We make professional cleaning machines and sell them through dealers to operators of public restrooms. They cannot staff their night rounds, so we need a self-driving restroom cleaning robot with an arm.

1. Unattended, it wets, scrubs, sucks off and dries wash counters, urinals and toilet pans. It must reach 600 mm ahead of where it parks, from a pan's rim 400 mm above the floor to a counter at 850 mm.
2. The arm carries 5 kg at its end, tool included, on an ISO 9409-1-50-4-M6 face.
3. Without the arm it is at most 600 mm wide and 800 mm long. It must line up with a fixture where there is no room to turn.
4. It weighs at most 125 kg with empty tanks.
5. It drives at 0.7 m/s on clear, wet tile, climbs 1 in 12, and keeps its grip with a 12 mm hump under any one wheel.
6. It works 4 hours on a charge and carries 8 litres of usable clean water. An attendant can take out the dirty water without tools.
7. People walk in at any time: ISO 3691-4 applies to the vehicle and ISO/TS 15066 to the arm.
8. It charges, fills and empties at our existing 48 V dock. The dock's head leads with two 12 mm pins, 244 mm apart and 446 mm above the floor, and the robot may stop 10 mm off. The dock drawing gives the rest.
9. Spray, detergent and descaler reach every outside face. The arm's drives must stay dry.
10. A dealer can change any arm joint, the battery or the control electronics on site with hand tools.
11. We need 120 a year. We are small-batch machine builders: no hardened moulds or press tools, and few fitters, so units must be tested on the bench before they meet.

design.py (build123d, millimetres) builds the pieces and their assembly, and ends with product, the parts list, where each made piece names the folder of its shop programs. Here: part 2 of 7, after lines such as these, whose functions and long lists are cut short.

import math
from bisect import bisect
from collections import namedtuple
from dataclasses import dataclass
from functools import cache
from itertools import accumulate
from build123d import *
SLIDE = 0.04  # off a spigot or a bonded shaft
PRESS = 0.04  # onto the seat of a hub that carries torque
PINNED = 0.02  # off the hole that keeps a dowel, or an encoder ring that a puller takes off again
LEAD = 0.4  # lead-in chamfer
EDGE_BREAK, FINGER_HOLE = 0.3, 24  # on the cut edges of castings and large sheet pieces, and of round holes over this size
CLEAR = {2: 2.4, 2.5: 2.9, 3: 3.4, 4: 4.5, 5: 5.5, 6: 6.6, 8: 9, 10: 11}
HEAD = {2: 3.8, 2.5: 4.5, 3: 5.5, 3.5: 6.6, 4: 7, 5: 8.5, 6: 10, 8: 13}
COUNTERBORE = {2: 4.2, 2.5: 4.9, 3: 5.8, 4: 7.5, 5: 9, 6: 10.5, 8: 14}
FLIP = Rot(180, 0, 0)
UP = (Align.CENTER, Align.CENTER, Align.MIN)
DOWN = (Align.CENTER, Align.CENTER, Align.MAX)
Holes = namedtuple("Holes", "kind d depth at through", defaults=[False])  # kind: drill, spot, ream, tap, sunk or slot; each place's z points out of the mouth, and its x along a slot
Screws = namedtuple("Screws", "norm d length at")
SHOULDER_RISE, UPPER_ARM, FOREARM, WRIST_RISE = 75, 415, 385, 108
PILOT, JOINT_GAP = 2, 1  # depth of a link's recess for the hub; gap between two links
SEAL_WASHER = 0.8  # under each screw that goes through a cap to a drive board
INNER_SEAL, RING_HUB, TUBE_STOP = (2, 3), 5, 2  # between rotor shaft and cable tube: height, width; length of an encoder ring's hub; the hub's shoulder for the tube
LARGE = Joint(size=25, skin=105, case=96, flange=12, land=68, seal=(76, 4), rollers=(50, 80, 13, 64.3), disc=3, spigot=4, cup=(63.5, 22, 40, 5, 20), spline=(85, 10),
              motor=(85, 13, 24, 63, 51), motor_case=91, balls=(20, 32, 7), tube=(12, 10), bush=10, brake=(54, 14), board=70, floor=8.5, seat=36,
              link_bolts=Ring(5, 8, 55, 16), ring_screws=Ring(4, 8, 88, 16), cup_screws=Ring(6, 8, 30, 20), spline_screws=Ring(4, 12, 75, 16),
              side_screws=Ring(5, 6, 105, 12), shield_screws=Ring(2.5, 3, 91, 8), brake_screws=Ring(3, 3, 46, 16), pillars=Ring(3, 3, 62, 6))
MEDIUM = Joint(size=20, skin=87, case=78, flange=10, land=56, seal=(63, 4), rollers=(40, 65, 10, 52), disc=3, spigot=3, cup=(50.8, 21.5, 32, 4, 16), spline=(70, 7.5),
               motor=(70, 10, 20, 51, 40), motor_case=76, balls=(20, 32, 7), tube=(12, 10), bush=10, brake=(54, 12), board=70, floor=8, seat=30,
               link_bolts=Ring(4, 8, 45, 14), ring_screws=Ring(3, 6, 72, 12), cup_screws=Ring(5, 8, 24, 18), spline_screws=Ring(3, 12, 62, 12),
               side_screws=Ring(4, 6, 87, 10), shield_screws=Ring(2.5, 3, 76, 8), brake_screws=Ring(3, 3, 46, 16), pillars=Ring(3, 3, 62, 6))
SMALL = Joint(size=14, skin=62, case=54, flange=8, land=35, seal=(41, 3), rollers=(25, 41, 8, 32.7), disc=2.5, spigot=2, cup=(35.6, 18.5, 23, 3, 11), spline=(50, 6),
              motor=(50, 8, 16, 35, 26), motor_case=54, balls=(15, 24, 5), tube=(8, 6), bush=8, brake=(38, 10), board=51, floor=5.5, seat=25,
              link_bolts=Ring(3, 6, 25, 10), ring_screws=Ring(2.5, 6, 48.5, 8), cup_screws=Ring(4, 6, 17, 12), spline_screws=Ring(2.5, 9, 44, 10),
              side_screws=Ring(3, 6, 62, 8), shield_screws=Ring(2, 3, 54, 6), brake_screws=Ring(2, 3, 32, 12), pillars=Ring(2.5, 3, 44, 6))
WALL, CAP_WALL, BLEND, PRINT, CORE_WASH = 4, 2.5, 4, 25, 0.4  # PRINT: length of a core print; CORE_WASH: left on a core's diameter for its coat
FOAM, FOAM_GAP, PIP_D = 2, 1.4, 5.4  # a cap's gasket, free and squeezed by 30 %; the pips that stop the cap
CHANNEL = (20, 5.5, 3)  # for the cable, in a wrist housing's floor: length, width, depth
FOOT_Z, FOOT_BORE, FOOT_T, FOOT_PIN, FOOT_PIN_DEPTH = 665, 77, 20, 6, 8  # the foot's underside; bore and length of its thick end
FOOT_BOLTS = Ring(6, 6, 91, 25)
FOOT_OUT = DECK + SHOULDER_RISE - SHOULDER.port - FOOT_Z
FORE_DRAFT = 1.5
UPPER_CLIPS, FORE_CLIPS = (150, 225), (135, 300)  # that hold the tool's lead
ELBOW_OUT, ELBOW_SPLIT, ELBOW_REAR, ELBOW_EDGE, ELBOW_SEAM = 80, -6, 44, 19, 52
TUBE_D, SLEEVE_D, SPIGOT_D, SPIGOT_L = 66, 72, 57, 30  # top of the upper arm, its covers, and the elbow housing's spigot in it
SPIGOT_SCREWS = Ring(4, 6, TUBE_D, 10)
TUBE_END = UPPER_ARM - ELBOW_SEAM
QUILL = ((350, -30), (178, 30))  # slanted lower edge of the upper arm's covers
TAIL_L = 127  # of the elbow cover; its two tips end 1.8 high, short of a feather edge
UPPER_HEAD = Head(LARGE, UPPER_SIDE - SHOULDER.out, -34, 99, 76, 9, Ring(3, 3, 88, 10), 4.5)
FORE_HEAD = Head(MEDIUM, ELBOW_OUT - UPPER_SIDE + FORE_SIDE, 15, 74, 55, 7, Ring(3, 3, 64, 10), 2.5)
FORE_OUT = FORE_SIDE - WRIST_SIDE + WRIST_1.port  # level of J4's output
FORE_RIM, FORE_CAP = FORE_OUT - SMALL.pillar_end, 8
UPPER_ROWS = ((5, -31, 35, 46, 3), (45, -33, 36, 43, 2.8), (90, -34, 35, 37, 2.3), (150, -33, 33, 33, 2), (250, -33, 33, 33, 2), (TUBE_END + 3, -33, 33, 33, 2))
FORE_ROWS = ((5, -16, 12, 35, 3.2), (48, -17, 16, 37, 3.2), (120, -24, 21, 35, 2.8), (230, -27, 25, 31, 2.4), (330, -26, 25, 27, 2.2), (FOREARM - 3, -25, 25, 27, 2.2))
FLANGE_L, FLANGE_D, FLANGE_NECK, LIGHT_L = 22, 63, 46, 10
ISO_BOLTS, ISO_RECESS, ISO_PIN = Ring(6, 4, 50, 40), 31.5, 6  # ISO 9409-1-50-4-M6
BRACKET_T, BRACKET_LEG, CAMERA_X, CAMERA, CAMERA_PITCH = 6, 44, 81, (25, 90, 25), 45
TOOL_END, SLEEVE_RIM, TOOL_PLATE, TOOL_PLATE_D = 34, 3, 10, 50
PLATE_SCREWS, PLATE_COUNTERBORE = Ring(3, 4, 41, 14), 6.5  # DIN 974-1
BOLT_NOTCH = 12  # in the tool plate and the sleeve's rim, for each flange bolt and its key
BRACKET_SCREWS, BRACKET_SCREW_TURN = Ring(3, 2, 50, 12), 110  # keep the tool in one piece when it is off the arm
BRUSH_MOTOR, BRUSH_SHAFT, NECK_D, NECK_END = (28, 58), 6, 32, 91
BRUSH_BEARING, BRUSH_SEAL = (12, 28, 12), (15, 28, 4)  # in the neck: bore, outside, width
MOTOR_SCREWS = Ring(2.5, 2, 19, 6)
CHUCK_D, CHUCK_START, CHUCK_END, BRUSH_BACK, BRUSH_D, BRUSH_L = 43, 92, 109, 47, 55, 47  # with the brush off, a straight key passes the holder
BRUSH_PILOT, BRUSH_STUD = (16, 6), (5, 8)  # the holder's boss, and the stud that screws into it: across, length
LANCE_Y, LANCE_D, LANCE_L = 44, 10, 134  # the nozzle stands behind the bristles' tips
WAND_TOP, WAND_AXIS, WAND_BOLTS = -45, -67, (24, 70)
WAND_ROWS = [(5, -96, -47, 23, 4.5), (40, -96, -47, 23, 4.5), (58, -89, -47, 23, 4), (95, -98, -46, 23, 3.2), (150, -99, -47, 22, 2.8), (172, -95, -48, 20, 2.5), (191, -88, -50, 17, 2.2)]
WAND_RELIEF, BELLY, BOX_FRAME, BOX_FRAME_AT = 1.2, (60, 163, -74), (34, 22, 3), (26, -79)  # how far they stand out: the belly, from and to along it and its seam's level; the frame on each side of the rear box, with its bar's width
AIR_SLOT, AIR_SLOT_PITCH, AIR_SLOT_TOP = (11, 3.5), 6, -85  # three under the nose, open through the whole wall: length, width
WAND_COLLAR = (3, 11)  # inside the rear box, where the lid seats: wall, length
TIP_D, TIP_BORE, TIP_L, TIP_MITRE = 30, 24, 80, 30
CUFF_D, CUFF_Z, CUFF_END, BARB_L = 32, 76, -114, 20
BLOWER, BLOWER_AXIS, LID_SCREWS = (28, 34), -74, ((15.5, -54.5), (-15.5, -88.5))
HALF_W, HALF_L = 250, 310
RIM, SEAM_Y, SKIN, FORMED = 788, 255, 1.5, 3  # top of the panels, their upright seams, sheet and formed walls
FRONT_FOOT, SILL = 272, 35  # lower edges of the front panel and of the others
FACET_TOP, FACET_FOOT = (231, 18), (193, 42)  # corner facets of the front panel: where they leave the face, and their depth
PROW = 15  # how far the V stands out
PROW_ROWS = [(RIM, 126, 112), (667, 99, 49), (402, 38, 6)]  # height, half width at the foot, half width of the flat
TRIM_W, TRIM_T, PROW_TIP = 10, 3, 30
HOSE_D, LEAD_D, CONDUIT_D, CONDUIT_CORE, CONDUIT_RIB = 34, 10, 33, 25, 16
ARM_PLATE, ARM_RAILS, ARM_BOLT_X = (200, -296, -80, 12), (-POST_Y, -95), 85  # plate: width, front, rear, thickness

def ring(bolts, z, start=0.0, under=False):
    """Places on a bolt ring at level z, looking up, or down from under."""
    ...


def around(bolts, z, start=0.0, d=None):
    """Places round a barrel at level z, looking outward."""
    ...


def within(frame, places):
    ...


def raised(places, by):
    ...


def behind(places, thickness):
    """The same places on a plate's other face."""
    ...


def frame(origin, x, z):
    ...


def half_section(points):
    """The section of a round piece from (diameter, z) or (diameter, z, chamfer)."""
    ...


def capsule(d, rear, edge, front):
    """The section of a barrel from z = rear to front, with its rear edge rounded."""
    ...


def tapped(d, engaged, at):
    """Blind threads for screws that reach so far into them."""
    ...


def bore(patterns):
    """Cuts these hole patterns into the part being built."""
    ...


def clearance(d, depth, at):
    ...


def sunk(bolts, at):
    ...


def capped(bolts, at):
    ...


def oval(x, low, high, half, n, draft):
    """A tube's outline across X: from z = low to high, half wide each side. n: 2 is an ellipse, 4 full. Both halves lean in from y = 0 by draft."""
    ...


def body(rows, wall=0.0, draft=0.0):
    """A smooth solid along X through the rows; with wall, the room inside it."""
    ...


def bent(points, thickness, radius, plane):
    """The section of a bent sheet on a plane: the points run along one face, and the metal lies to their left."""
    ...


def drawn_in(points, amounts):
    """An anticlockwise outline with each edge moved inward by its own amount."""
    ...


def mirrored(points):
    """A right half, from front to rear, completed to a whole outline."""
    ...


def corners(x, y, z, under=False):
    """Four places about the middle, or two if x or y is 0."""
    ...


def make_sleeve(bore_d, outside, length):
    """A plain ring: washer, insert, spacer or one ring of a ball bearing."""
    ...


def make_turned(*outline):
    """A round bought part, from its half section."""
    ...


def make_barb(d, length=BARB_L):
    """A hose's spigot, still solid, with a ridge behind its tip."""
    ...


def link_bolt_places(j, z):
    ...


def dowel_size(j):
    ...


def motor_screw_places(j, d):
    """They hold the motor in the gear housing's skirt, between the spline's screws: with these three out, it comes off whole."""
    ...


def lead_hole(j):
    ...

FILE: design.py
@cache
def make_wave_generator(j):
    outside, ball, boss = j.cup[0] - 2.3, 0.08 * j.cup[0], j.balls[0] + 2.5
    track, face = outside - 2 * ball, j.spline_end + 0.3
    with BuildPart() as plug:  # its ellipse, a few tenths, isn't drawn
        revolve(half_section([(j.stub, j.spline_front), (track - ball, j.spline_front), (track - ball, j.spline_front - 1.5), (track + ball, j.spline_front - 1.5), (track + ball, j.spline_front),
                              (outside, j.spline_front), (outside, face), (track + ball, face), (track + ball, face + 1.5), (track - ball, face + 1.5), (track - ball, face),
                              (boss, face), (boss, j.balls_front), (j.stub, j.balls_front)]), Axis.Z)
    return plug.part


@cache
def make_stator(j):
    outside, _, _, inside, _ = j.motor
    front, end = j.stack_front + j.overhang, j.stack_end - j.overhang
    with BuildPart() as stator:
        revolve(half_section([(inside, j.stack_front), (inside + 2.6, j.stack_front), (inside + 2.6, front, 1.2), (outside - 3.8, front, 1.2), (outside - 3.8, j.stack_front), (outside, j.stack_front),
                              (outside, j.stack_end), (outside - 3.8, j.stack_end), (outside - 3.8, end, 1.2), (inside + 2.6, end, 1.2), (inside + 2.6, j.stack_end), (inside, j.stack_end)]), Axis.Z)
        with Locations((0, 0, front), (0, 0, end)):
            with PolarLocations(j.lead_radius, 18, 10):
                Box(outside - inside, 0.9, 1.5 * j.overhang, mode=Mode.SUBTRACT)  # between the coils
    return stator.part


@cache
def make_rotor(j):
    outside, length = j.motor[3] - 1.2, j.motor[1] + 4
    with BuildPart() as rotor:
        with Locations((0, 0, j.stack_end - 2)):
            Cylinder(outside / 2, length, align=UP)
            with PolarLocations(outside / 2, 20):
                Box(4, 0.5, length, align=UP, mode=Mode.SUBTRACT)  # between the magnets
            Cylinder(j.motor[4] / 2, length, align=UP, mode=Mode.SUBTRACT)
    return rotor.part


def make_lead_sleeve(j):
    """Keeps the motor's leads from chafing in the end shield."""
    return make_sleeve(lead_hole(j) - 1.2, lead_hole(j) + 0.15, j.shield_front - j.shield_end)


def brake_bore_depth(j):
    return j.brake_screws.d + 0.3


@cache
def make_brake_body(j):
    """Pressure plate, armature, springs and coil, round the room in which the disc turns."""
    inside, room = j.balls[0] + 1.5, j.brake_screws.circle - j.brake_screws.d - 2.5
    with BuildPart() as brake:
        revolve(half_section([(inside, j.shield_end), (j.brake[0], j.shield_end), (j.brake[0], j.brake_end, 0.5), (inside, j.brake_end),
                              (inside, j.shield_end - 4.2), (room, j.shield_end - 4.2), (room, j.shield_end - 0.8), (inside, j.shield_end - 0.8)]), Axis.Z)
        mouths = ring(j.brake_screws, j.brake_end, 60, under=True)
        bore([clearance(j.brake_screws.d, j.brake[1], mouths), Holes("spot", COUNTERBORE[j.brake_screws.d], brake_bore_depth(j), mouths)])
    return brake.part


@cache
def make_brake_disc(j):
    inside, outside, end = j.stub, j.brake_screws.circle - j.brake_screws.d - 3.5, j.brake_end - 1.8 + RING_HUB
    with BuildPart() as disc:
        revolve(half_section([(inside, j.shield_end - 1), (outside, j.shield_end - 1), (outside, j.shield_end - 4), (inside + 2, j.shield_end - 4), (inside + 2, end), (inside, end)]), Axis.Z)
    return disc.part


def output_track(j):
    return j.tube[0] + 11


def motor_track(j):
    return j.brake[0] - 6


@cache
def make_motor_encoder_ring(j):
    """The controller takes the joint's angle from this ring; its hub stops on the brake's."""
    inside, front, rear = j.stub + PRESS - PINNED, j.brake_end - 0.5, j.brake_end - 1.8
    with BuildPart() as track:
        revolve(half_section([(inside, rear + RING_HUB), (j.stub + 2, rear + RING_HUB), (j.stub + 2, front), (motor_track(j), front), (motor_track(j), j.track), (output_track(j) + 2, j.track),
                              (output_track(j) + 2, rear), (inside, rear)]), Axis.Z)
    return track.part


@cache
def make_output_encoder_ring(j):
    """It only tells which of its 100 turns the motor is in, so 1.8 degrees is near enough; it stops on the tube's end."""
    inside, hub, face = j.tube[0] - SLIDE - PINNED, j.tube[0] + 1.4, j.track + 0.8
    with BuildPart() as track:
        revolve(half_section([(j.tube[1], face), (inside, face), (inside, j.track + RING_HUB), (hub, j.track + RING_HUB), (hub, face), (output_track(j), face), (output_track(j), j.track), (j.tube[1], j.track)]), Axis.Z)
    return track.part


def joint_screws(j):
    """The screws of one cartridge, by name."""
    return {"Ring screw": sunk(j.ring_screws, ring(j.ring_screws, -PILOT - JOINT_GAP)),
            "Cup screw": capped(j.cup_screws, ring(j.cup_screws, j.cup_end - j.cup[3], under=True)),
            "Spline screw": capped(j.spline_screws, ring(j.spline_screws, j.spline_end, under=True)),
            "Motor screw": sunk(j.shield_screws, motor_screw_places(j, j.motor_case - 0.2)),
            "Shield screw": sunk(j.shield_screws, around(j.shield_screws, j.shield_level, 30, j.motor_case - 0.2)),
            "Brake screw": capped(j.brake_screws, ring(j.brake_screws, j.brake_end + brake_bore_depth(j), 60, under=True)),
            "Side screw": sunk(j.side_screws, around(j.side_screws, j.side_level, 30)),
            "Link bolt": capped(j.link_bolts, link_bolt_places(j, j.floor)),
            "Cap screw": capped(j.pillars, ring(j.pillars, j.pillar_end - CAP_WALL, under=True))}


# ---------------------------------------------------------------- links. A casting is its outside less its core; with stock, it is the raw casting
def side_holes(j, place):
    """For the screws that hold a cartridge at this place in its barrel; their inner edges are rounded off by hand, since the O-ring slides past them."""
    return Holes("sunk", j.side_screws.d, (j.skin - j.case) / 2 + 0.2, within(place, around(j.side_screws, j.side_level, 30)), True)


def cable_way(j):
    """Through a link's floor; the plugs on a cartridge's leads pass it, sleeve and all."""
    return j.tube[1] + 9


def make_floor_sleeve(j):
    """Lines the cable's way through a link's floor"""
    return make_sleeve(cable_way(j) - 3, cable_way(j) + 0.6, 9.5 if j is LARGE else j.floor + 0.5 - CHANNEL[2])


def floor_holes(j, place):
    """Through the floor of a link, for the hub at this place: bolts and their seats from inside, dowel and cable from outside."""
    seats, reach = within(place, link_bolt_places(j, j.floor)), j.floor + 1.5
    return [Holes("spot", COUNTERBORE[j.link_bolts.d], 2, raised(seats, 2)), clearance(j.link_bolts.d, j.floor, seats),
            Holes("ream", dowel_size(j)[0], reach, [place * Pos(j.link_bolts.circle / 2, 0, 0) * FLIP], True), Holes("drill", cable_way(j), reach, [place * FLIP], True)]


def hub_recess(j):
    return half_section([(0, 0), (j.land, 0), (j.land, LEAD - PILOT), (j.land + 2 * LEAD, -PILOT), (0, -PILOT)])


def seat_core(j, stock, room):
    """Section of the core in a barrel: the seat of the cartridge, which widens to the room behind it."""
    seat, end = j.case - 2 * stock, j.nose - j.seat
    mouth = [(seat, j.nose + PRINT), (0, j.nose + PRINT + 2)] if stock else [(seat, j.nose - LEAD), (seat + 2 * LEAD, j.nose), (0, j.nose)]
    return half_section([(0, end - 6), (room, end - 6), (room, end - 3), (j.case, end - 1), *([(seat, end + 1)] if stock else []), *mouth])


def break_rims(casting, *middles):
    """Breaks the outer edge of the round end face at each of these points, before the casting is hollowed."""
    ends = casting.faces().filter_by(GeomType.PLANE)
    chamfer([ends.sort_by_distance(middle)[0].edge() for middle in middles], EDGE_BREAK)


def room_d(j):
    return max(j.skin - 2 * WALL, j.case + 2)


def foot_outside(stock=0):
    """No wider than the barrel, so that the whole arm, with J1 screwed in on the bench, goes down through the deck's collar."""
    with BuildPart() as outside:
        with Locations((0, 0, -stock)):
            Cylinder(LARGE.skin / 2, FOOT_OUT + LARGE.nose + 2 * stock, align=UP)
    return outside.part


def foot_core(stock=0):
    j, top = LARGE, FOOT_OUT + LARGE.nose - LARGE.seat - 6
    with BuildPart() as core:
        revolve(Pos(0, 0, FOOT_OUT) * seat_core(j, stock, room_d(j)), Axis.Z)
        revolve(half_section([(0, -PRINT - 2), (FOOT_BORE, -PRINT), (FOOT_BORE, FOOT_T), (room_d(j), FOOT_T + 18), (room_d(j), top), (0, top)]), Axis.Z)
    return core.part


def foot_pin_places(z, under=False):
    return corners(0, FOOT_BOLTS.circle / 2, z, under)


def foot_holes():
    """One pin centres the foot in a reamed hole; the other clocks it in a slot that points at the first."""
    front, rear = foot_pin_places(0, under=True)
    return [tapped(FOOT_BOLTS.d, FOOT_BOLTS.length - ARM_PLATE[3], ring(FOOT_BOLTS, 0, under=True)), Holes("ream", FOOT_PIN, FOOT_PIN_DEPTH, [front]),
            Holes("slot", FOOT_PIN + SLIDE, FOOT_PIN_DEPTH, [rear * Rot(0, 0, 90)]), side_holes(LARGE, Pos(0, 0, FOOT_OUT))]


def make_foot():  # under the deck
    with BuildPart() as foot:
        add(foot_outside())
        break_rims(foot, (0, 0, FOOT_OUT + LARGE.nose))
        add(foot_core(), mode=Mode.SUBTRACT)
        bore(foot_holes())
    return foot.part


def make_cable_plate():
    """Guards J1's drive board, and holds the cable that comes up to it"""
    with BuildPart() as plate:
        with Locations((0, 0, -1.2)):  # clear of the board's plugs
            Cylinder(LARGE.board / 2 + 1, CAP_WALL, align=UP)
            Cylinder(LARGE.board / 2 - 11, CAP_WALL, align=UP, mode=Mode.SUBTRACT)
        with Locations(*ring(LARGE.pillars, 0)):
            Cylinder(LARGE.pillars.d + 0.6, CAP_WALL, align=UP)
        seats = ring(LARGE.pillars, 0, under=True)
        bore([Holes("spot", HEAD[LARGE.pillars.d] + 0.7, 2, raised(seats, 2)), clearance(LARGE.pillars.d, CAP_WALL, seats)])
    return plate.part


def port(c):
    """Where the hub that carries an L-shaped housing lies in it."""
    return frame((-c.port, 0, 0), (0, 0, 1), (1, 0, 0))


def parting(c, away=0.0):
    """The slanted plane between an L-shaped housing and its cap; it looks toward the cap."""
    return Plane((0, 0, -c.slant), x_dir=(1, 0, 1), z_dir=(1, 0, -1)).offset(away)


def corner_skin(c, stock=0):
    j = c.joint
    with BuildPart() as skin:
        revolve(capsule(j.skin, -c.rear, c.edge, c.out + j.nose + stock), Axis.Z)
        add(revolve(half_section([(0, -PILOT - stock), (j.skin, -PILOT - stock), (j.skin - 3, c.port), (0, c.port)]), Axis.Z, mode=Mode.PRIVATE).moved(port(c)))
        fillet(skin.edges().filter_by(GeomType.BSPLINE), BLEND)
    return skin.part


def corner_outside(c, stock=0):
    with BuildPart() as outside:
        add(corner_skin(c, stock))
        split(bisect_by=parting(c, stock), keep=Keep.BOTTOM)
    return outside.part


def corner_core(c, stock=0):
    j, room = c.joint, room_d(c.joint) - CORE_WASH * bool(stock)
    wall = (j.skin - room) / 2
    with BuildPart() as core:
        revolve(capsule(room, wall - c.rear, c.edge - wall, c.out + j.nose - j.seat - 6), Axis.Z)
        revolve(Pos(0, 0, c.out) * seat_core(j, stock, room), Axis.Z)
        add(revolve(half_section([(0, j.floor + 0.6), (room - 4, j.floor + 0.6, 2), (room - 4, c.port), (0, c.port)]), Axis.Z, mode=Mode.PRIVATE).moved(port(c)))
        if j is SMALL:
            with BuildSketch(Plane(port(c)).offset(j.floor + 0.6 - CHANNEL[2])):
                with Locations((-CHANNEL[0] / 2, 0)):
                    SlotCenterToCenter(*CHANNEL[:2])  # leads the cable past the motor, between two bolts
            extrude(amount=CHANNEL[2] + 3)
    return core.part


def corner_holes(c):
    return [*floor_holes(c.joint, port(c)), side_holes(c.joint, Pos(0, 0, c.out))]


@cache
def make_corner_housing(c):
    """Shoulder or wrist housing."""
    with BuildPart() as housing:
        add(corner_outside(c))
        break_rims(housing, (-c.port - PILOT, 0, 0), (0, 0, c.out + c.joint.nose))
        add(corner_core(c), mode=Mode.SUBTRACT)
        add(revolve(hub_recess(c.joint), Axis.Z, mode=Mode.PRIVATE).moved(port(c)), mode=Mode.SUBTRACT)
        bore(corner_holes(c))
    return housing.part


def cap_posts(j, place, skin):
    """Posts of a cap, which stand on the pillars of the cartridge at this place; cut to the cap's skin."""
    with BuildPart() as posts:
        with Locations(*within(place, ring(j.pillars, j.pillar_end, under=True))):
            Cylinder(j.pillars.d + 1.5, 20, align=UP)
        add(skin, mode=Mode.INTERSECT)
    return posts.part


def cap_holes(j, place):
    seats = raised(within(place, joint_screws(j)["Cap screw"].at), -SEAL_WASHER)
    return [Holes("spot", HEAD[j.pillars.d] + 0.9, 21, raised(seats, 21)), clearance(j.pillars.d, CAP_WALL - SEAL_WASHER, seats)]


def make_seal_washer(j):
    return make_sleeve(j.pillars.d, 2 * j.pillars.d, SEAL_WASHER)


def make_corner_cap(c):
    j = c.joint
    with BuildPart() as cap:
        add(corner_skin(c))
        add(corner_core(c), mode=Mode.SUBTRACT)
        split(bisect_by=parting(c, FOAM_GAP), keep=Keep.TOP)
        add(cap_posts(j, Pos(0, 0, c.out), revolve(capsule(j.skin - 2, 1 - c.rear, c.edge - 1, 0), Axis.Z, mode=Mode.PRIVATE)))
        split(bisect_by=parting(c, FOAM_GAP), keep=Keep.TOP)
        bore(cap_holes(j, Pos(0, 0, c.out)))
    return cap.part


def make_corner_gasket(c):
    middle = parting(c, FOAM_GAP / 2)
    seam = split(corner_skin(c) - corner_core(c), middle, Keep.BOTTOM).faces().filter_by(middle).sort_by(SortBy.AREA)[-1]
    with BuildPart() as gasket:
        extrude(seam.translate(middle.z_dir * -FOAM_GAP / 2), FOAM, middle.z_dir)
    return gasket.part


def head_place(h):
    """Where the hub lies in a link's head: it looks toward the cap."""
    return Pos(0, 0, h.hub) * (FLIP if h.rim < h.hub else Pos())


def head_outside(h, stock):
    j, height = h.joint, abs(h.rim - h.hub)
    rim = [(h.rim_d, height), (h.rim_d, height + stock)] if stock else [(h.rim_d, height)]
    return revolve(half_section([(0, -PILOT - stock), (j.skin, -PILOT - stock), (j.skin, 0.3 * height), *rim, (0, height + stock)]), Axis.Z, mode=Mode.PRIVATE).moved(head_place(h))


def head_core(h):
    j, height = h.joint, abs(h.rim - h.hub)
    room = h.rim_d - 2 * WALL + 2
    return revolve(half_section([(0, j.floor + 0.6), (room, j.floor + 0.6, 2), (room, height - 8, 2), (h.opening, height - 8), (h.opening, height + PRINT), (0, height + PRINT + 2)]), Axis.Z, mode=Mode.PRIVATE).moved(head_place(h))


def head_floor(h):
    """Stays whole under the bolts, where the tube's room runs into the head."""
    return revolve(half_section([(0, 0), (h.rim_d - 2 * WALL - 2, 0), (h.rim_d - 2 * WALL - 2, h.joint.floor + 0.6), (0, h.joint.floor + 0.6)]), Axis.Z, mode=Mode.PRIVATE).moved(head_place(h))


def head_cap_places(h, above=0):
    return within(head_place(h), ring(h.screws, abs(h.rim - h.hub) + above, 60))


def head_holes(h):
    return [*floor_holes(h.joint, head_place(h)), Holes("tap", h.screws.d, 10, head_cap_places(h), True)]


def head_cap_screws(h):
    return capped(h.screws, head_cap_places(h, h.grip))


def make_head_cap(h):
    """Closes the opening through which a link's bolts are reached; its seat lies on z = 0."""
    with BuildPart() as cap:
        revolve(capsule(h.rim_d, -h.cap, h.cap - 2, -FOAM_GAP), Axis.Z)
        revolve(half_section([(0, 2), (h.opening - 2, 2, 0.8), (h.opening - 2, -FOAM_GAP), (0, -FOAM_GAP)]), Axis.Z)
        with Locations(*ring(h.screws, 0, 60)):
            Cylinder(PIP_D / 2, FOAM_GAP, align=DOWN)
        revolve(capsule(h.opening - 6, CAP_WALL - h.cap, 2, 2), Axis.Z, mode=Mode.SUBTRACT)
        seats = ring(h.screws, -h.grip, 60, under=True)
        bore([Holes("spot", HEAD[h.screws.d] + 0.7, 10, raised(seats, 10)), clearance(h.screws.d, h.grip, seats)])
    return cap.part


def make_head_gasket(h):
    with BuildPart() as gasket:
        with BuildSketch():
            Circle(h.rim_d / 2)
            Circle(h.opening / 2 - 0.8, mode=Mode.SUBTRACT)
            with PolarLocations(h.screws.circle / 2, h.screws.count, 60):
                Circle(PIP_D / 2 + 0.2, mode=Mode.SUBTRACT)
        extrude(amount=-FOAM)
    return gasket.part


def head_cap_place(h):
    return head_place(h) * Pos(0, 0, abs(h.rim - h.hub)) * FLIP


TUBE_MOUTH = frame((TUBE_END, 0, 0), (0, 0, 1), (1, 0, 0))  # end of the upper arm's tube, looking at the elbow
COVER_SCREWS = Screws("ISO7380", 3, 6, [Pos(x, 0, 0) * Rot(turn, 0, 0) * Pos(0, 0, SLEEVE_D / 2 - 0.5) for x, turn in ((215, 0), (315, 0))])


def spigot_screw_places(d):
    return within(TUBE_MOUTH, around(SPIGOT_SCREWS, -SPIGOT_L / 2, 30, d))


@cache
def clip_place(x, rows, draft=0.0):
    """On the reaching side of a link's tube, looking outward."""
    spot, normal = min(body(rows, draft=draft).find_intersection_points(Axis((x, -99, 0), (0, 1, 0))), key=lambda hit: hit[0].Y)
    return frame(spot, Vector(1, 0, 0) - normal * normal.X, normal)


def upper_clip_places():
    return [clip_place(x, UPPER_ROWS) for x in UPPER_CLIPS]


def fore_clip_places():
    return [clip_place(x, FORE_ROWS, FORE_DRAFT) for x in FORE_CLIPS]


def make_lead_clip():
    with BuildPart() as clip:
        Box(10, 18, 1.5, align=UP)
        with Locations(Pos(0, -11, LEAD_D / 2 + 1.5) * Rot(0, 90, 0)):
            Cylinder(LEAD_D / 2 + 1.5, 10)
            Cylinder(LEAD_D / 2, 10, mode=Mode.SUBTRACT)
        Hole(CLEAR[4] / 2)
    return clip.part


def upper_arm_outside(stock=0):
    with BuildPart() as outside:
        add(body(UPPER_ROWS))
        split(bisect_by=Plane.YZ.offset(TUBE_END + stock), keep=Keep.BOTTOM)
        add(head_outside(UPPER_HEAD, stock))
    return outside.part


def upper_arm_core(stock=0):
    seat, end = SPIGOT_D - 2 * stock, -SPIGOT_L - 2
    mouth = [(seat, PRINT), (0, PRINT + 2)] if stock else [(seat, -LEAD), (seat + 2 * LEAD, 0), (0, 0)]
    with BuildPart() as core:
        add(body(UPPER_ROWS, WALL))
        split(bisect_by=Plane.YZ.offset(TUBE_END + end), keep=Keep.BOTTOM)
        add(revolve(half_section([(0, end - 2), (seat, end - 2), *mouth]), Axis.Z, mode=Mode.PRIVATE).moved(TUBE_MOUTH))
        add(head_floor(UPPER_HEAD), mode=Mode.SUBTRACT)
        add(head_core(UPPER_HEAD))
    return core.part


def upper_arm_holes():
    return [*head_holes(UPPER_HEAD), Holes("sunk", SPIGOT_SCREWS.d, (TUBE_D - SPIGOT_D) / 2 + 0.2, spigot_screw_places(TUBE_D), True),
            Holes("tap", COVER_SCREWS.d, WALL + 0.5, raised(COVER_SCREWS.at, (TUBE_D - SLEEVE_D) / 2 + 0.6), True), Holes("tap", 4, WALL + 0.5, upper_clip_places(), True)]


def make_upper_arm():
    with BuildPart() as arm:
        add(upper_arm_outside())
        break_rims(arm, (0, 0, UPPER_HEAD.hub + PILOT))
        add(upper_arm_core(), mode=Mode.SUBTRACT)
        add(revolve(hub_recess(LARGE), Axis.Z, mode=Mode.PRIVATE).moved(head_place(UPPER_HEAD)), mode=Mode.SUBTRACT)
        bore(upper_arm_holes())
    return arm.part


ELBOW_STUB = frame((-ELBOW_SEAM, 0, 0), (0, 0, 1), (1, 0, 0))  # where the tube's end bears on the elbow housing


def elbow_outside(stock=0):
    j, spigot, collar = MEDIUM, SPIGOT_D - SLIDE + 2 * stock, ELBOW_SEAM - MEDIUM.skin / 2 - 1
    with BuildPart() as outside:
        with Locations(ELBOW_STUB * Pos(0, 0, -stock)):
            Cylinder(SLEEVE_D / 2, ELBOW_SEAM, align=UP)
        split(bisect_by=Plane.XY.offset(ELBOW_SPLIT), keep=Keep.TOP)
        with Locations((0, 0, ELBOW_SPLIT - stock)):
            Cylinder(j.skin / 2, ELBOW_OUT + j.nose - ELBOW_SPLIT + 2 * stock, align=UP)
        fillet(outside.edges().filter_by(GeomType.BSPLINE), BLEND)
        tip = (spigot, -SPIGOT_L - stock) if stock else (spigot, -SPIGOT_L, 0.8)
        add(revolve(half_section([(0, collar), (TUBE_D, collar), (TUBE_D, -stock), (spigot, -stock), tip, (0, -SPIGOT_L - stock)]), Axis.Z, mode=Mode.PRIVATE).moved(ELBOW_STUB))
    return outside.part


def elbow_core(stock=0):
    j = MEDIUM
    with BuildPart() as core:
        revolve(Pos(0, 0, ELBOW_OUT) * seat_core(j, stock, room_d(j)), Axis.Z)
        revolve(half_section([(0, ELBOW_SPLIT - PRINT - 2), (room_d(j), ELBOW_SPLIT - PRINT), (room_d(j), ELBOW_OUT + j.nose - j.seat - 6), (0, ELBOW_OUT + j.nose - j.seat - 6)]), Axis.Z)
        add(revolve(half_section([(0, ELBOW_SEAM), (SPIGOT_D - 13, ELBOW_SEAM), (SPIGOT_D - 13, -SPIGOT_L - PRINT), (0, -SPIGOT_L - PRINT - 2)]), Axis.Z, mode=Mode.PRIVATE).moved(ELBOW_STUB))
    return core.part


def elbow_holes():
    return [side_holes(MEDIUM, Pos(0, 0, ELBOW_OUT)), Holes("tap", SPIGOT_SCREWS.d, 7, within(Pos(-UPPER_ARM, 0, 0), spigot_screw_places(SPIGOT_D)), True)]


def make_elbow_housing():
    with BuildPart() as housing:
        add(elbow_outside())
        break_rims(housing, (0, 0, ELBOW_OUT + MEDIUM.nose))
        add(elbow_core(), mode=Mode.SUBTRACT)
        bore(elbow_holes())
    return housing.part


def quill(start):
    """Side outline of the covers round the upper arm's top, from their slanted edge up to x = start."""
    (outer_x, outer_z), (inner_x, inner_z) = QUILL
    with BuildSketch(Plane.XZ) as side:
        Polygon((outer_x, -50), (start, -50), (start, 50), (inner_x, 50), (inner_x, inner_z), (outer_x, outer_z), align=None)
    return side.sketch


def make_elbow_cover():
    """Dark dome over the elbow's drive board, with a tail down the outer side of the upper arm."""
    j, place = MEDIUM, Pos(UPPER_ARM, 0, ELBOW_OUT)  # its stepped seam is closed by a bead of foamed silicone, which isn't drawn
    with BuildPart() as cover:
        with Locations(TUBE_MOUTH * Pos(0, 0, ELBOW_SEAM)):
            Cylinder(SLEEVE_D / 2, TAIL_L, align=DOWN)
        extrude(quill(UPPER_ARM + 1), 50, both=True, mode=Mode.INTERSECT)
        split(bisect_by=Plane.XY.offset(ELBOW_SPLIT - 0.6), keep=Keep.BOTTOM)  # the tail clears the raw casting
        revolve(Pos(UPPER_ARM, 0, 0) * capsule(j.skin, -ELBOW_REAR, ELBOW_EDGE, 0), Axis((UPPER_ARM, 0, 0), (0, 0, 1)))
        revolve(Pos(UPPER_ARM, 0, 0) * capsule(j.skin - 2 * CAP_WALL, CAP_WALL - ELBOW_REAR, ELBOW_EDGE - CAP_WALL, 0), Axis((UPPER_ARM, 0, 0), (0, 0, 1)), mode=Mode.SUBTRACT)
        with Locations(TUBE_MOUTH * Pos(0, 0, ELBOW_SEAM)):
            Cylinder(TUBE_D / 2 + 0.3, 201, align=DOWN, mode=Mode.SUBTRACT)
        split(bisect_by=Plane.XY.offset(ELBOW_SPLIT), keep=Keep.BOTTOM)
        add(cap_posts(j, place, Pos(UPPER_ARM, 0, 0) * revolve(capsule(j.skin - 2, 1 - ELBOW_REAR, ELBOW_EDGE - 1, 0), Axis.Z, mode=Mode.PRIVATE)))
        bore(cap_holes(j, place))
    return cover.part


def make_arm_fairing():
    """Grey half shell that carries the elbow housing's line down the inner side, over the spigot's screws."""
    with BuildPart() as fairing:
        with Locations(TUBE_MOUTH * Pos(0, 0, -0.6)):
            Cylinder(SLEEVE_D / 2, 200, align=DOWN)
            Cylinder(TUBE_D / 2 + 0.3, 200, align=DOWN, mode=Mode.SUBTRACT)
        with Locations(*raised(COVER_SCREWS.at, -0.5)):
            Cylinder(4, (SLEEVE_D - TUBE_D) / 2 - 1, align=DOWN)  # pads that bear on the tube
        extrude(quill(UPPER_ARM), 50, both=True, mode=Mode.INTERSECT)
        split(bisect_by=Plane.XY.offset(ELBOW_SPLIT), keep=Keep.TOP)
        with Locations(TUBE_MOUTH):
            Box(2 * abs(ELBOW_SPLIT), TUBE_D + 0.6, 200, align=(Align.MAX, Align.CENTER, Align.MAX), mode=Mode.SUBTRACT)  # straight flanks, so that it slides on
        bore([Holes("spot", 6.5, 2, raised(COVER_SCREWS.at, 2)), clearance(COVER_SCREWS.d, 4, COVER_SCREWS.at)])
    return fairing.part


FORE_JOINT = Pos(FOREARM, 0, FORE_OUT) * FLIP  # J4's cartridge in the forearm


def forearm_outside(stock=0):
    j = SMALL
    with BuildPart() as outside:
        add(body(FORE_ROWS, draft=FORE_DRAFT))
        add(head_outside(FORE_HEAD, stock))
        with Locations((FOREARM, 0, FORE_OUT - j.nose - stock)):
            Cylinder(j.skin / 2, FORE_RIM - FORE_OUT + j.nose + 2 * stock, align=UP)
    return outside.part


def forearm_core(stock=0):
    j = SMALL
    with BuildPart() as core:
        add(body(FORE_ROWS, WALL, draft=FORE_DRAFT))
        add(head_floor(FORE_HEAD), mode=Mode.SUBTRACT)
        add(head_core(FORE_HEAD))
        add(revolve(seat_core(j, stock, room_d(j)), Axis.Z, mode=Mode.PRIVATE).moved(FORE_JOINT))
        add(revolve(half_section([(0, j.pillar_end - PRINT - 2), (room_d(j), j.pillar_end - PRINT), (room_d(j), j.nose - j.seat - 6), (0, j.nose - j.seat - 6)]), Axis.Z, mode=Mode.PRIVATE).moved(FORE_JOINT))
    return core.part


def forearm_holes():
    return [*head_holes(FORE_HEAD), side_holes(SMALL, FORE_JOINT), Holes("tap", 4, WALL + 0.5, fore_clip_places(), True)]


def make_forearm():
    with BuildPart() as arm:
        add(forearm_outside())
        break_rims(arm, (0, 0, FORE_HEAD.hub - PILOT), (FOREARM, 0, FORE_OUT - SMALL.nose), (FOREARM, 0, FORE_RIM))
        add(forearm_core(), mode=Mode.SUBTRACT)
        add(revolve(hub_recess(MEDIUM), Axis.Z, mode=Mode.PRIVATE).moved(head_place(FORE_HEAD)), mode=Mode.SUBTRACT)
        bore(forearm_holes())
    return arm.part


def make_forearm_cap():
    """Over J4's drive board."""
    j, rear = SMALL, SMALL.pillar_end - FORE_CAP
    with BuildPart() as cap:
        revolve(capsule(j.skin, rear, FORE_CAP - 1, j.pillar_end), Axis.Z)
        revolve(capsule(room_d(j), rear + 2, FORE_CAP - 3.5, j.pillar_end), Axis.Z, mode=Mode.SUBTRACT)
        split(bisect_by=Plane.XY.offset(j.pillar_end - FOAM_GAP), keep=Keep.BOTTOM)
        add(cap_posts(j, Pos(), revolve(capsule(j.skin - 2, rear + 1, FORE_CAP - 2, 0), Axis.Z, mode=Mode.PRIVATE)))
        bore(cap_holes(j, Pos()))
    return cap.part


def make_end_gasket():
    return make_sleeve(room_d(SMALL) - 1, SMALL.skin, FOAM)


# ---------------------------------------------------------------- tool
HUB_IN_TOOL = Pos(0, 0, -FLANGE_L)
LIGHT_END = LIGHT_L - FLANGE_L - PILOT
LIGHT_BORE = FLANGE_NECK + 6
ISO_PIN_AT = Pos(ISO_BOLTS.circle / 2, 0, 0)
TOOL_BOLT_SEAT = ISO_BOLTS.length - 8
PLATE_FRONT, PLATE_SEAT = TOOL_END + SLEEVE_RIM + TOOL_PLATE, 3.5
MOTOR_LEAD_Z = BRACKET_T + 4
BODY_SCREW = Screws("ISO7380", 3, 6, [Pos(0, -FLANGE_D / 2, (BRACKET_T + TOOL_END) / 2) * Rot(90, 0, 0)])  # bright, on the tool body's side
BEARING_Z = NECK_END - BRUSH_SEAL[2] - 0.5 - BRUSH_BEARING[2]
WEB_Z, MOTOR_FACE, HUB_END = BEARING_Z - 0.5, BEARING_Z - 3.5, CHUCK_START + 7  # the sleeve's wall, which carries the motor; the holder's hub
SET_LEVEL, FLANGE_WAY = (CHUCK_START + HUB_END) / 2, 10
GRUB = Screws("ISO4026", 4, 12, [Pos(BRUSH_SHAFT / 2 - 0.5 + 12, 0, SET_LEVEL) * Rot(0, 90, 0)])  # on the shaft's flat
CHUCK_HUB, BRUSH_RECESS = 34, (BRUSH_PILOT[0] + 0.4, BRUSH_PILOT[1] + 0.2)
WAND_IN_TOOL = frame((0, 0, 0), (0, 0, 1), (1, 0, 0))
WAND_REAR, WAND_FRONT = WAND_ROWS[0][0], WAND_ROWS[-1][0]

def tool_flange_outline():
    j, rear = SMALL, -FLANGE_L - PILOT
    return [(ISO_RECESS, 0, 1), (FLANGE_D, 0, 1), (FLANGE_D, LIGHT_END, 0.5), (LIGHT_BORE - 0.1, LIGHT_END), (LIGHT_BORE - 0.1, LIGHT_END - 1.5, 0.3), (FLANGE_NECK, LIGHT_END - 1.5), (FLANGE_NECK, rear, LEAD),
            (j.land, rear, LEAD), (j.land, -FLANGE_L), (FLANGE_WAY, -FLANGE_L), (FLANGE_WAY, j.floor - FLANGE_L), (ISO_RECESS, j.floor - FLANGE_L)]


def tool_flange_holes():
    j = SMALL
    return [tapped(ISO_BOLTS.d, 8, ring(ISO_BOLTS, 0, 45)), Holes("ream", ISO_PIN - PINNED, 6.2, [ISO_PIN_AT]),  # ISO 9409-1-50-4-M6
            clearance(j.link_bolts.d, j.floor, link_bolt_places(j, j.floor - FLANGE_L)),
            Holes("slot", dowel_size(j)[0] + SLIDE, j.floor, [HUB_IN_TOOL * Pos(j.link_bolts.circle / 2, 0, 0) * FLIP], True),  # radial, since the hub centres the flange
            Holes("drill", 2.5, FLANGE_NECK / 2 - 4, [Pos(-FLANGE_NECK / 2, 0, j.floor / 2 - FLANGE_L) * Rot(0, -90, 0)], True)]  # for the light's lead, which is potted in


def make_tool_flange():
    with BuildPart() as flange:
        revolve(half_section(tool_flange_outline()), Axis.Z)
        bore(tool_flange_holes())
    return flange.part


def make_flange_plug():
    """Shuts the arm off from the wet tool"""
    return make_turned((0, -1.4), (FLANGE_WAY + 0.3, -1.4, 0.3), (FLANGE_WAY + 0.3, 0), (FLANGE_WAY + 4, 0), (FLANGE_WAY + 4, 1.5), (0, 1.5))


def light_ring_outline():
    return [(LIGHT_BORE, LIGHT_END, 0.3), (SMALL.skin, LIGHT_END, 0.3), (SMALL.skin, LIGHT_END - LIGHT_L, 0.5), (LIGHT_BORE, LIGHT_END - LIGHT_L, 0.3)]


def make_light_ring():
    with BuildPart() as light:
        revolve(half_section(light_ring_outline()), Axis.Z)
    return light.part


def make_led_ring():
    return make_sleeve(FLANGE_NECK + 0.1, LIGHT_BORE - 0.4, 7)


def camera_screws():
    return Screws("ISO4762", 3, 10, [Pos(CAMERA_X, side * CAMERA_PITCH / 2, 0) * FLIP for side in (-1, 1)])


def wand_screws():
    return Screws("ISO7380", 4, 12, [Pos(WAND_TOP + BRACKET_T, 0, z) * Rot(0, 90, 0) for z in WAND_BOLTS])


def bracket_screw_places(z):
    return ring(BRACKET_SCREWS, z, BRACKET_SCREW_TURN, under=True)


def tool_bracket_holes():
    """Those that are drilled after bending."""
    return [clearance(ISO_BOLTS.d, BRACKET_T, ring(ISO_BOLTS, 0, 45, under=True)), Holes("ream", ISO_PIN + 0.05, BRACKET_T, [ISO_PIN_AT * FLIP], True),
            clearance(3, BRACKET_T, camera_screws().at), clearance(4, BRACKET_T, behind(wand_screws().at, BRACKET_T)), Holes("sunk", BRACKET_SCREWS.d, BRACKET_T, bracket_screw_places(0), True)]


def make_tool_bracket(drilled=True):
    """One plate under the tool body that carries camera, spray lance and wand."""
    with BuildPart() as bracket:
        with BuildSketch() as plate:
            Circle(FLANGE_D / 2)
            with Locations((-ISO_BOLTS.circle / 2, 0)):
                Rectangle(10, FLANGE_D, align=(Align.MAX, Align.CENTER), mode=Mode.SUBTRACT)  # short of the bend
            Rectangle(CAMERA_X, 20, align=(Align.MIN, Align.CENTER))
            with Locations((CAMERA_X, 0)):
                RectangleRounded(20, CAMERA_PITCH + 16, 4)
            with Locations((0, LANCE_Y / 2)):
                SlotCenterToCenter(LANCE_Y, 22, rotation=90)
        extrude(amount=BRACKET_T)
        extrude(bent([(WAND_TOP, WAND_BOLTS[1] + 14), (WAND_TOP, 0), (-20, 0)], BRACKET_T, 1.5 * BRACKET_T, Plane.XZ), BRACKET_LEG / 2, both=True)
        with Locations((0, 0, BRACKET_T)):
            Cylinder(ISO_RECESS / 2 + 0.2, BRACKET_T, align=DOWN, mode=Mode.SUBTRACT)
        bore([Holes("drill", LANCE_D + 0.4, BRACKET_T, [Pos(0, LANCE_Y, BRACKET_T)], True), *tool_bracket_holes() * drilled])
    return bracket.part


def tool_body_outline():
    room = BRUSH_MOTOR[0] + 0.4
    return [(room, TOOL_END, LEAD), (FLANGE_D, TOOL_END, 0.6), (FLANGE_D, BRACKET_T, 1.5), (ISO_RECESS - SLIDE, BRACKET_T), (ISO_RECESS - SLIDE, -5, 0.5), (room - 4, -5, 0.3), (room - 4, BRACKET_T), (room, BRACKET_T)]


def tool_body_holes():
    mouths = ring(ISO_BOLTS, TOOL_END, 45)
    return [clearance(ISO_BOLTS.d, TOOL_END - BRACKET_T, mouths), Holes("spot", COUNTERBORE[ISO_BOLTS.d], TOOL_END - TOOL_BOLT_SEAT, mouths),
            tapped(PLATE_SCREWS.d, PLATE_SCREWS.length - TOOL_PLATE - SLEEVE_RIM + PLATE_SEAT, ring(PLATE_SCREWS, TOOL_END)),
            tapped(BRACKET_SCREWS.d, BRACKET_SCREWS.length - BRACKET_T + 0.3, bracket_screw_places(BRACKET_T)),
            Holes("slot", ISO_PIN + SLIDE, 6.5, [Pos(0, 0, BRACKET_T) * ISO_PIN_AT * FLIP]),  # radial, since the spigot centres the tool
            tapped(BODY_SCREW.d, BODY_SCREW.length, BODY_SCREW.at),
            Holes("drill", 4, (FLANGE_D - BRUSH_MOTOR[0]) / 2 + 0.5, [Pos(0, FLANGE_D / 2, MOTOR_LEAD_Z) * Rot(-90, 0, 0)], True)]  # for the motor's lead, which is potted in


def make_tool_body():
    with BuildPart() as tool:
        revolve(half_section(tool_body_outline()), Axis.Z)
        bore(tool_body_holes())
    return tool.part


def bolt_notches():
    """What plate and sleeve leave free over the flange's bolts."""
    with BuildSketch(Plane.XY.offset(TOOL_END)) as notches:
        with PolarLocations((ISO_BOLTS.circle + BOLT_NOTCH) / 2, ISO_BOLTS.count, 45):
            SlotCenterToCenter(BOLT_NOTCH, BOLT_NOTCH)
    return notches.sketch


def tool_plate_outline():
    rim = TOOL_END + SLEEVE_RIM
    return [(NECK_D + 0.2, PLATE_FRONT, 0.3), (TOOL_PLATE_D, PLATE_FRONT, 0.5), (TOOL_PLATE_D, rim, 0.3), (NECK_D + 0.2, rim, 0.3)]


def tool_plate_holes():
    mouths = ring(PLATE_SCREWS, PLATE_FRONT)
    return [clearance(PLATE_SCREWS.d, TOOL_PLATE, mouths), Holes("spot", PLATE_COUNTERBORE, PLATE_SEAT, mouths)]


def make_tool_plate():
    with BuildPart() as plate:
        revolve(half_section(tool_plate_outline()), Axis.Z)
        extrude(bolt_notches(), PLATE_FRONT - TOOL_END, mode=Mode.SUBTRACT)
        bore(tool_plate_holes())
    return plate.part


def motor_sleeve_outline():
    """Its neck holds the brush's own bearing and seal, so that the motor only gives torque; its rim is bedded in sealant."""
    room, rim, seat, ledge = BRUSH_MOTOR[0] + 0.2, TOOL_END + SLEEVE_RIM, BRUSH_BEARING[1] - PINNED, BRUSH_BEARING[1] - 2.6
    return [(seat, NECK_END, LEAD), (NECK_D, NECK_END, 0.8), (NECK_D, rim), (TOOL_PLATE_D, rim, 0.3), (TOOL_PLATE_D, TOOL_END, 0.3), (room, TOOL_END, LEAD), (room, MOTOR_FACE), (10, MOTOR_FACE),
            (10, WEB_Z), (ledge, WEB_Z), (ledge, BEARING_Z), (seat, BEARING_Z)]


def motor_sleeve_holes():
    return [Holes("sunk", MOTOR_SCREWS.d, WEB_Z - MOTOR_FACE, ring(MOTOR_SCREWS, WEB_Z), True), clearance(PLATE_SCREWS.d, SLEEVE_RIM, ring(PLATE_SCREWS, TOOL_END, under=True))]


def make_motor_sleeve():
    with BuildPart() as sleeve:
        revolve(half_section(motor_sleeve_outline()), Axis.Z)
        extrude(bolt_notches(), SLEEVE_RIM, mode=Mode.SUBTRACT)
        bore(motor_sleeve_holes())
    return sleeve.part


def brush_holder_outline():
    """Its spindle slides into the bearing up to a shoulder, which takes the brush's push; the seal runs on hard anodising."""
    spindle, land, shoulder = BRUSH_BEARING[0] - PINNED, BRUSH_SEAL[0] - SLIDE, BEARING_Z + BRUSH_BEARING[2]
    boss, nose = BRUSH_PILOT[0], CHUCK_END + BRUSH_PILOT[1]
    return [(0, nose), (boss, nose, 0.8), (boss, CHUCK_END), (CHUCK_D, CHUCK_END, 1), (CHUCK_D, HUB_END, 1), (CHUCK_HUB, HUB_END), (CHUCK_HUB, CHUCK_START, 0.5), (land, CHUCK_START),
            (land, shoulder + 1.5), (land - 1.2, shoulder), (spindle, shoulder), (spindle, BEARING_Z, LEAD), (0, BEARING_Z)]


def brush_holder_holes():
    """Shaft bore and brush thread are both blind, with 2.5 mm of wall between them; threadlocker seals the set screw."""
    return [Holes("ream", BRUSH_SHAFT + 0.05, HUB_END + 0.5 - BEARING_Z, [Pos(0, 0, BEARING_Z) * FLIP]), tapped(*BRUSH_STUD, [Pos(0, 0, CHUCK_END + BRUSH_PILOT[1])]),
            Holes("tap", GRUB.d, CHUCK_HUB / 2 - 1.5, [Pos(CHUCK_HUB / 2, 0, SET_LEVEL) * Rot(0, 90, 0)], True)]


def make_brush_holder():
    with BuildPart() as holder:
        revolve(half_section(brush_holder_outline()), Axis.Z)
        bore(brush_holder_holes())
    return holder.part


def make_brush_motor():
    with BuildPart() as motor:
        revolve(half_section([(BRUSH_SHAFT + 0.1, MOTOR_FACE + 2), (9.9, MOTOR_FACE + 2), (9.9, MOTOR_FACE), (BRUSH_MOTOR[0], MOTOR_FACE, 0.5), (BRUSH_MOTOR[0], MOTOR_FACE - BRUSH_MOTOR[1], 1),
                              (0, MOTOR_FACE - BRUSH_MOTOR[1]), (0, MOTOR_FACE - 10.2), (BRUSH_SHAFT + 0.1, MOTOR_FACE - 10.2)]), Axis.Z)
        bore([Holes("spot", MOTOR_SCREWS.d, 5, ring(MOTOR_SCREWS, MOTOR_FACE))])
    return motor.part


def make_brush_shaft():
    with BuildPart() as shaft:
        with Locations((0, 0, MOTOR_FACE - 10)):
            Cylinder(BRUSH_SHAFT / 2, HUB_END + 10 - MOTOR_FACE, align=UP)
        with Locations((BRUSH_SHAFT / 2 - 0.5, 0, CHUCK_START)):
            Box(2, BRUSH_SHAFT, 20, align=(Align.MIN, Align.CENTER, Align.MIN), mode=Mode.SUBTRACT)
    return shaft.part


def make_brush():
    """The motor turns it one way only, so that work tightens its stud."""
    (recess, depth), (stud, length) = BRUSH_RECESS, BRUSH_STUD
    with BuildPart() as brush:
        revolve(half_section([(0, depth - length), (stud, depth - length, 0.5), (stud, depth), (recess, depth), (recess, 0), (BRUSH_BACK, 0), (BRUSH_BACK + 2, 8), (BRUSH_D + 2, BRUSH_L, 4), (0, BRUSH_L)]), Axis.Z)
        with Locations((0, 0, 9)):
            with PolarLocations(BRUSH_D / 2, 14):
                Box(22, 1.2, BRUSH_L, align=UP, mode=Mode.SUBTRACT)  # between the tufts
    return brush.part


def make_camera():
    with BuildPart() as camera:
        with BuildSketch():
            SlotOverall(CAMERA[1], CAMERA[0], rotation=90)
        extrude(amount=CAMERA[2])
        fillet(camera.edges().group_by(Axis.Z)[-1], 1.5)
        bore([Holes("spot", 9, 1, [Pos(0, y, CAMERA[2]) for y in (-32, -17, 10, 32)]), Holes("spot", 3, 4.5, [Pos(0, side * CAMERA_PITCH / 2, 0) * FLIP for side in (-1, 1)])])
    return camera.part


def make_spray_lance():
    with BuildPart() as lance:
        revolve(half_section([(5, -BRACKET_T - 9), (LANCE_D, -BRACKET_T - 9), (LANCE_D, 0), (15, 0), (15, 4), (LANCE_D, 5), (LANCE_D, LANCE_L - 10), (14, LANCE_L - 9), (14, LANCE_L + 4),
                              (7, LANCE_L + 11), (1.2, LANCE_L + 11), (1.2, LANCE_L + 8), (5, LANCE_L + 4)]), Axis.Z)
    return lance.part


def suction_duct(d, end):
    """From the cuff under the wand round to its nose."""
    with BuildLine() as way:
        FilletPolyline((CUFF_Z, 0, CUFF_END), (CUFF_Z, 0, WAND_AXIS), (end, 0, WAND_AXIS), radius=18)
    with BuildSketch(Plane((CUFF_Z, 0, CUFF_END))) as mouth:
        Circle(d / 2)
    return sweep(mouth.sketch, way.line, mode=Mode.PRIVATE)


LID_LEAD = Pos(WAND_REAR - 3, 0, -54) * Rot(0, -90, 0)


def lid_screws():
    return Screws("ISO7380", 3, 8, [Pos(WAND_REAR - 3, y, z) * Rot(0, -90, 0) for y, z in LID_SCREWS])


def wand_relief():
    """The belly, which ends in a step behind the air slots, and the frames on the rear box."""
    (rear, front, seam), (length, height, bar) = BELLY, BOX_FRAME
    with BuildPart() as relief:
        with BuildSketch(Plane.XZ):
            with Locations((rear, seam)):
                Rectangle(front - rear, 30, align=(Align.MIN, Align.MAX))
            with Locations(BOX_FRAME_AT):
                RectangleRounded(length, height, bar + 1)
                RectangleRounded(length - 2 * bar, height - 2 * bar, 1, mode=Mode.SUBTRACT)
        extrude(amount=30, both=True)
        add(body(WAND_ROWS, -WAND_RELIEF), mode=Mode.INTERSECT)
    return relief.part


def make_wand():
    """Its shell carries the drying air from the blower to the slots under the nose; the suction duct runs inside."""
    along, (_, low, high, half, fullness), (wall, collar) = Rot(0, 90, 0), WAND_ROWS[0], WAND_COLLAR
    room = split(body(WAND_ROWS, CAP_WALL), Plane.YZ.offset(WAND_FRONT - 3), Keep.BOTTOM, mode=Mode.PRIVATE)
    with BuildPart() as wand:
        add(body(WAND_ROWS))
        add(wand_relief())
        add(split(room, Plane.YZ.offset(WAND_REAR + collar), Keep.TOP, mode=Mode.PRIVATE), mode=Mode.SUBTRACT)
        extrude(Face(oval(WAND_REAR, low + wall, high - wall, half - wall, fullness, 0)), collar, (1, 0, 0), mode=Mode.SUBTRACT)
        with Locations((sum(WAND_BOLTS) / 2, 0, WAND_TOP)):
            Box(WAND_BOLTS[1] - WAND_BOLTS[0] + 22, 22, 4, align=DOWN)  # pad under the bracket
        with Locations(*[(x, 0, WAND_TOP) for x in WAND_BOLTS]):
            Cylinder(5.5, 10, align=DOWN)
        extrude(Face(oval(WAND_REAR + BLOWER[1] - 3, low + 1, high - 1, half - 1, fullness, 0)), 3, (1, 0, 0))  # bulkhead between intake and drying air
        with Locations(Pos(WAND_REAR + 9, 0, BLOWER_AXIS) * along):
            Cylinder(BLOWER[0] / 2 + 2, BLOWER[1] - 4, align=UP)  # cradle of the blower
            Cylinder(BLOWER[0] / 2 + 0.2, BLOWER[1] - 6, align=UP, mode=Mode.SUBTRACT)
            Cylinder(BLOWER[0] / 2 - 2, BLOWER[1], align=UP, mode=Mode.SUBTRACT)
        with Locations(*[Pos(WAND_REAR, y, z) * along for y, z in LID_SCREWS]):
            Cylinder(4.5, 9, align=UP)
            Cylinder(2, 7, align=UP, mode=Mode.SUBTRACT)  # the insert is melted in
        add(suction_duct(1.03 * TIP_BORE, WAND_FRONT + 18))
        with Locations(Pos(CUFF_Z, 0, CUFF_END + BARB_L + 6) * FLIP):
            add(make_barb(CUFF_D, BARB_L + 6))  # for a 32 mm suction cuff
        add(suction_duct(TIP_BORE - 4, WAND_FRONT + 18), mode=Mode.SUBTRACT)
        with Locations(*[(WAND_FRONT, k * AIR_SLOT_PITCH, AIR_SLOT_TOP) for k in (-1, 0, 1)]):
            Box(*AIR_SLOT, AIR_SLOT_TOP - low, align=(Align.MAX, Align.CENTER, Align.MAX), mode=Mode.SUBTRACT)
        bore([Holes("spot", 5, 7.5, [Pos(x, 0, WAND_TOP) for x in WAND_BOLTS])])
    return wand.part


def make_wand_lid():
    with BuildPart() as lid:
        extrude(Face(oval(*WAND_ROWS[0], 0)), 3, (-1, 0, 0))
        with Locations(Pos(WAND_REAR, 0, BLOWER_AXIS) * Rot(0, 90, 0)):
            Cylinder(BLOWER[0] / 2, 3, align=UP)  # holds the blower in its cradle
            Cylinder(BLOWER[0] / 2 - 2, 3, align=UP, mode=Mode.SUBTRACT)
        with Locations(*[(WAND_REAR - 3, 0, BLOWER_AXIS + z) for z in (-7.5, -2.5, 2.5, 7.5)]):
            Box(3, 15, 3, align=(Align.MIN, Align.CENTER, Align.CENTER), mode=Mode.SUBTRACT)  # air intake
        bore([clearance(3, 3, lid_screws().at), Holes("drill", 4, 3, [LID_LEAD], True)])
    return lid.part


def make_blower():
    with BuildPart() as blower:
        revolve(half_section([(BLOWER[0] - 3, 0), (BLOWER[0], 0), (BLOWER[0], BLOWER[1]), (BLOWER[0] - 3, BLOWER[1])]), Axis.Z)
        revolve(half_section([(0, 1), (15, 1), (15, BLOWER[1] - 8), (6, BLOWER[1] - 1), (0, BLOWER[1] - 1)]), Axis.Z)
        with Locations((0, 0, BLOWER[1] / 2)):
            with PolarLocations(10, 7):
                Box(6.5, 0.8, 14)  # guide vanes
    return blower.part


def make_wand_tip():
    with BuildPart() as tip:
        Cylinder(TIP_D / 2, 2 * TIP_L, align=UP)
        Hole(TIP_BORE / 2)
        split(bisect_by=Plane((0, 0, TIP_L), z_dir=(-math.sin(math.radians(TIP_MITRE)), 0, math.cos(math.radians(TIP_MITRE)))), keep=Keep.BOTTOM)
    return tip.part


# ---------------------------------------------------------------- covers of the body. A formed cover is its outside less the forming tool, which runs on past its edges
def between(a, b, share):
    return [u + (v - u) * share for u, v in zip(a, b)]


def front_section(z, inset, past):
    x, depth = between(FACET_FOOT, FACET_TOP, (z - FRONT_FOOT) / (RIM - FRONT_FOOT))
    side = lambda y: (HALF_W - (-SEAM_Y - y) * math.tan(math.radians(3)), y)
    outline = drawn_in(mirrored([(x, -HALF_L), side(depth - HALF_L), side(past - SEAM_Y)]), [inset, inset, 0, inset, inset, inset])
    with BuildSketch(Plane.XY.offset(z)) as section:
        Polygon(*outline, align=None)
        fillet(section.vertices().sort_by(Axis.Y)[:4], 8 - inset)
    return section.sketch


def prow_section(z, foot, flat, height, inset):
    slope = (foot - flat) / PROW
    narrower = inset * math.tan(math.atan(1 / slope) / 2)
    with BuildSketch(Plane.XY.offset(z)) as section:
        Polygon(*mirrored([(flat - narrower, inset - HALF_L - height), (flat - narrower + slope * (height + 6), inset - HALF_L + 6)]), align=None)
    return section.sketch


def front_shape(inset=0, past=0):
    top, tip = between(PROW_ROWS[1], PROW_ROWS[0], 1 + past / (RIM - PROW_ROWS[1][0])), PROW_ROWS[-1]
    with BuildPart() as shape:
        loft([front_section(z, inset, past) for z in (FRONT_FOOT - past, RIM + past)], ruled=True)
        loft([*[prow_section(*row, PROW, inset) for row in (top, *PROW_ROWS[1:])], prow_section(tip[0] - PROW_TIP, *tip[1:], -1, inset)], ruled=True)
    return shape.part


def make_front_panel():
    with BuildPart() as panel:
        add(front_shape())
        add(front_shape(FORMED, 3), mode=Mode.SUBTRACT)
    return panel.part


def trim_edge(inward):
    """Edge of the V's flat, or a line so much further in; (x, z) from the top down to where it meets the middle."""
    (_, _, top), (knee_z, _, knee), (tip_z, _, tip) = PROW_ROWS
    run = (knee_z - tip_z) / (knee - tip)
    return [(top - inward, RIM), (knee - inward, knee_z), (tip, tip_z) if not inward else (0.5, knee_z - (knee - inward - 0.5) * run)]


def make_trim_strip():
    with BuildPart() as strip:
        with BuildSketch():
            Polygon((0.1, PROW_ROWS[-1][0]), *trim_edge(0)[::-1], *trim_edge(TRIM_W), (0.1, trim_edge(TRIM_W)[-1][1]), align=None)
        extrude(amount=TRIM_T, dir=(0, 0, 1))
    return strip.part


def make_centre_panel():
    with BuildPart() as panel:
        with BuildSketch():
            Polygon(*mirrored([*trim_edge(TRIM_W + 0.3)[:2], (1.2, trim_edge(TRIM_W + 1)[-1][1])][::-1]), align=None)
        extrude(amount=TRIM_T, dir=(0, 0, 1))
    return panel.part
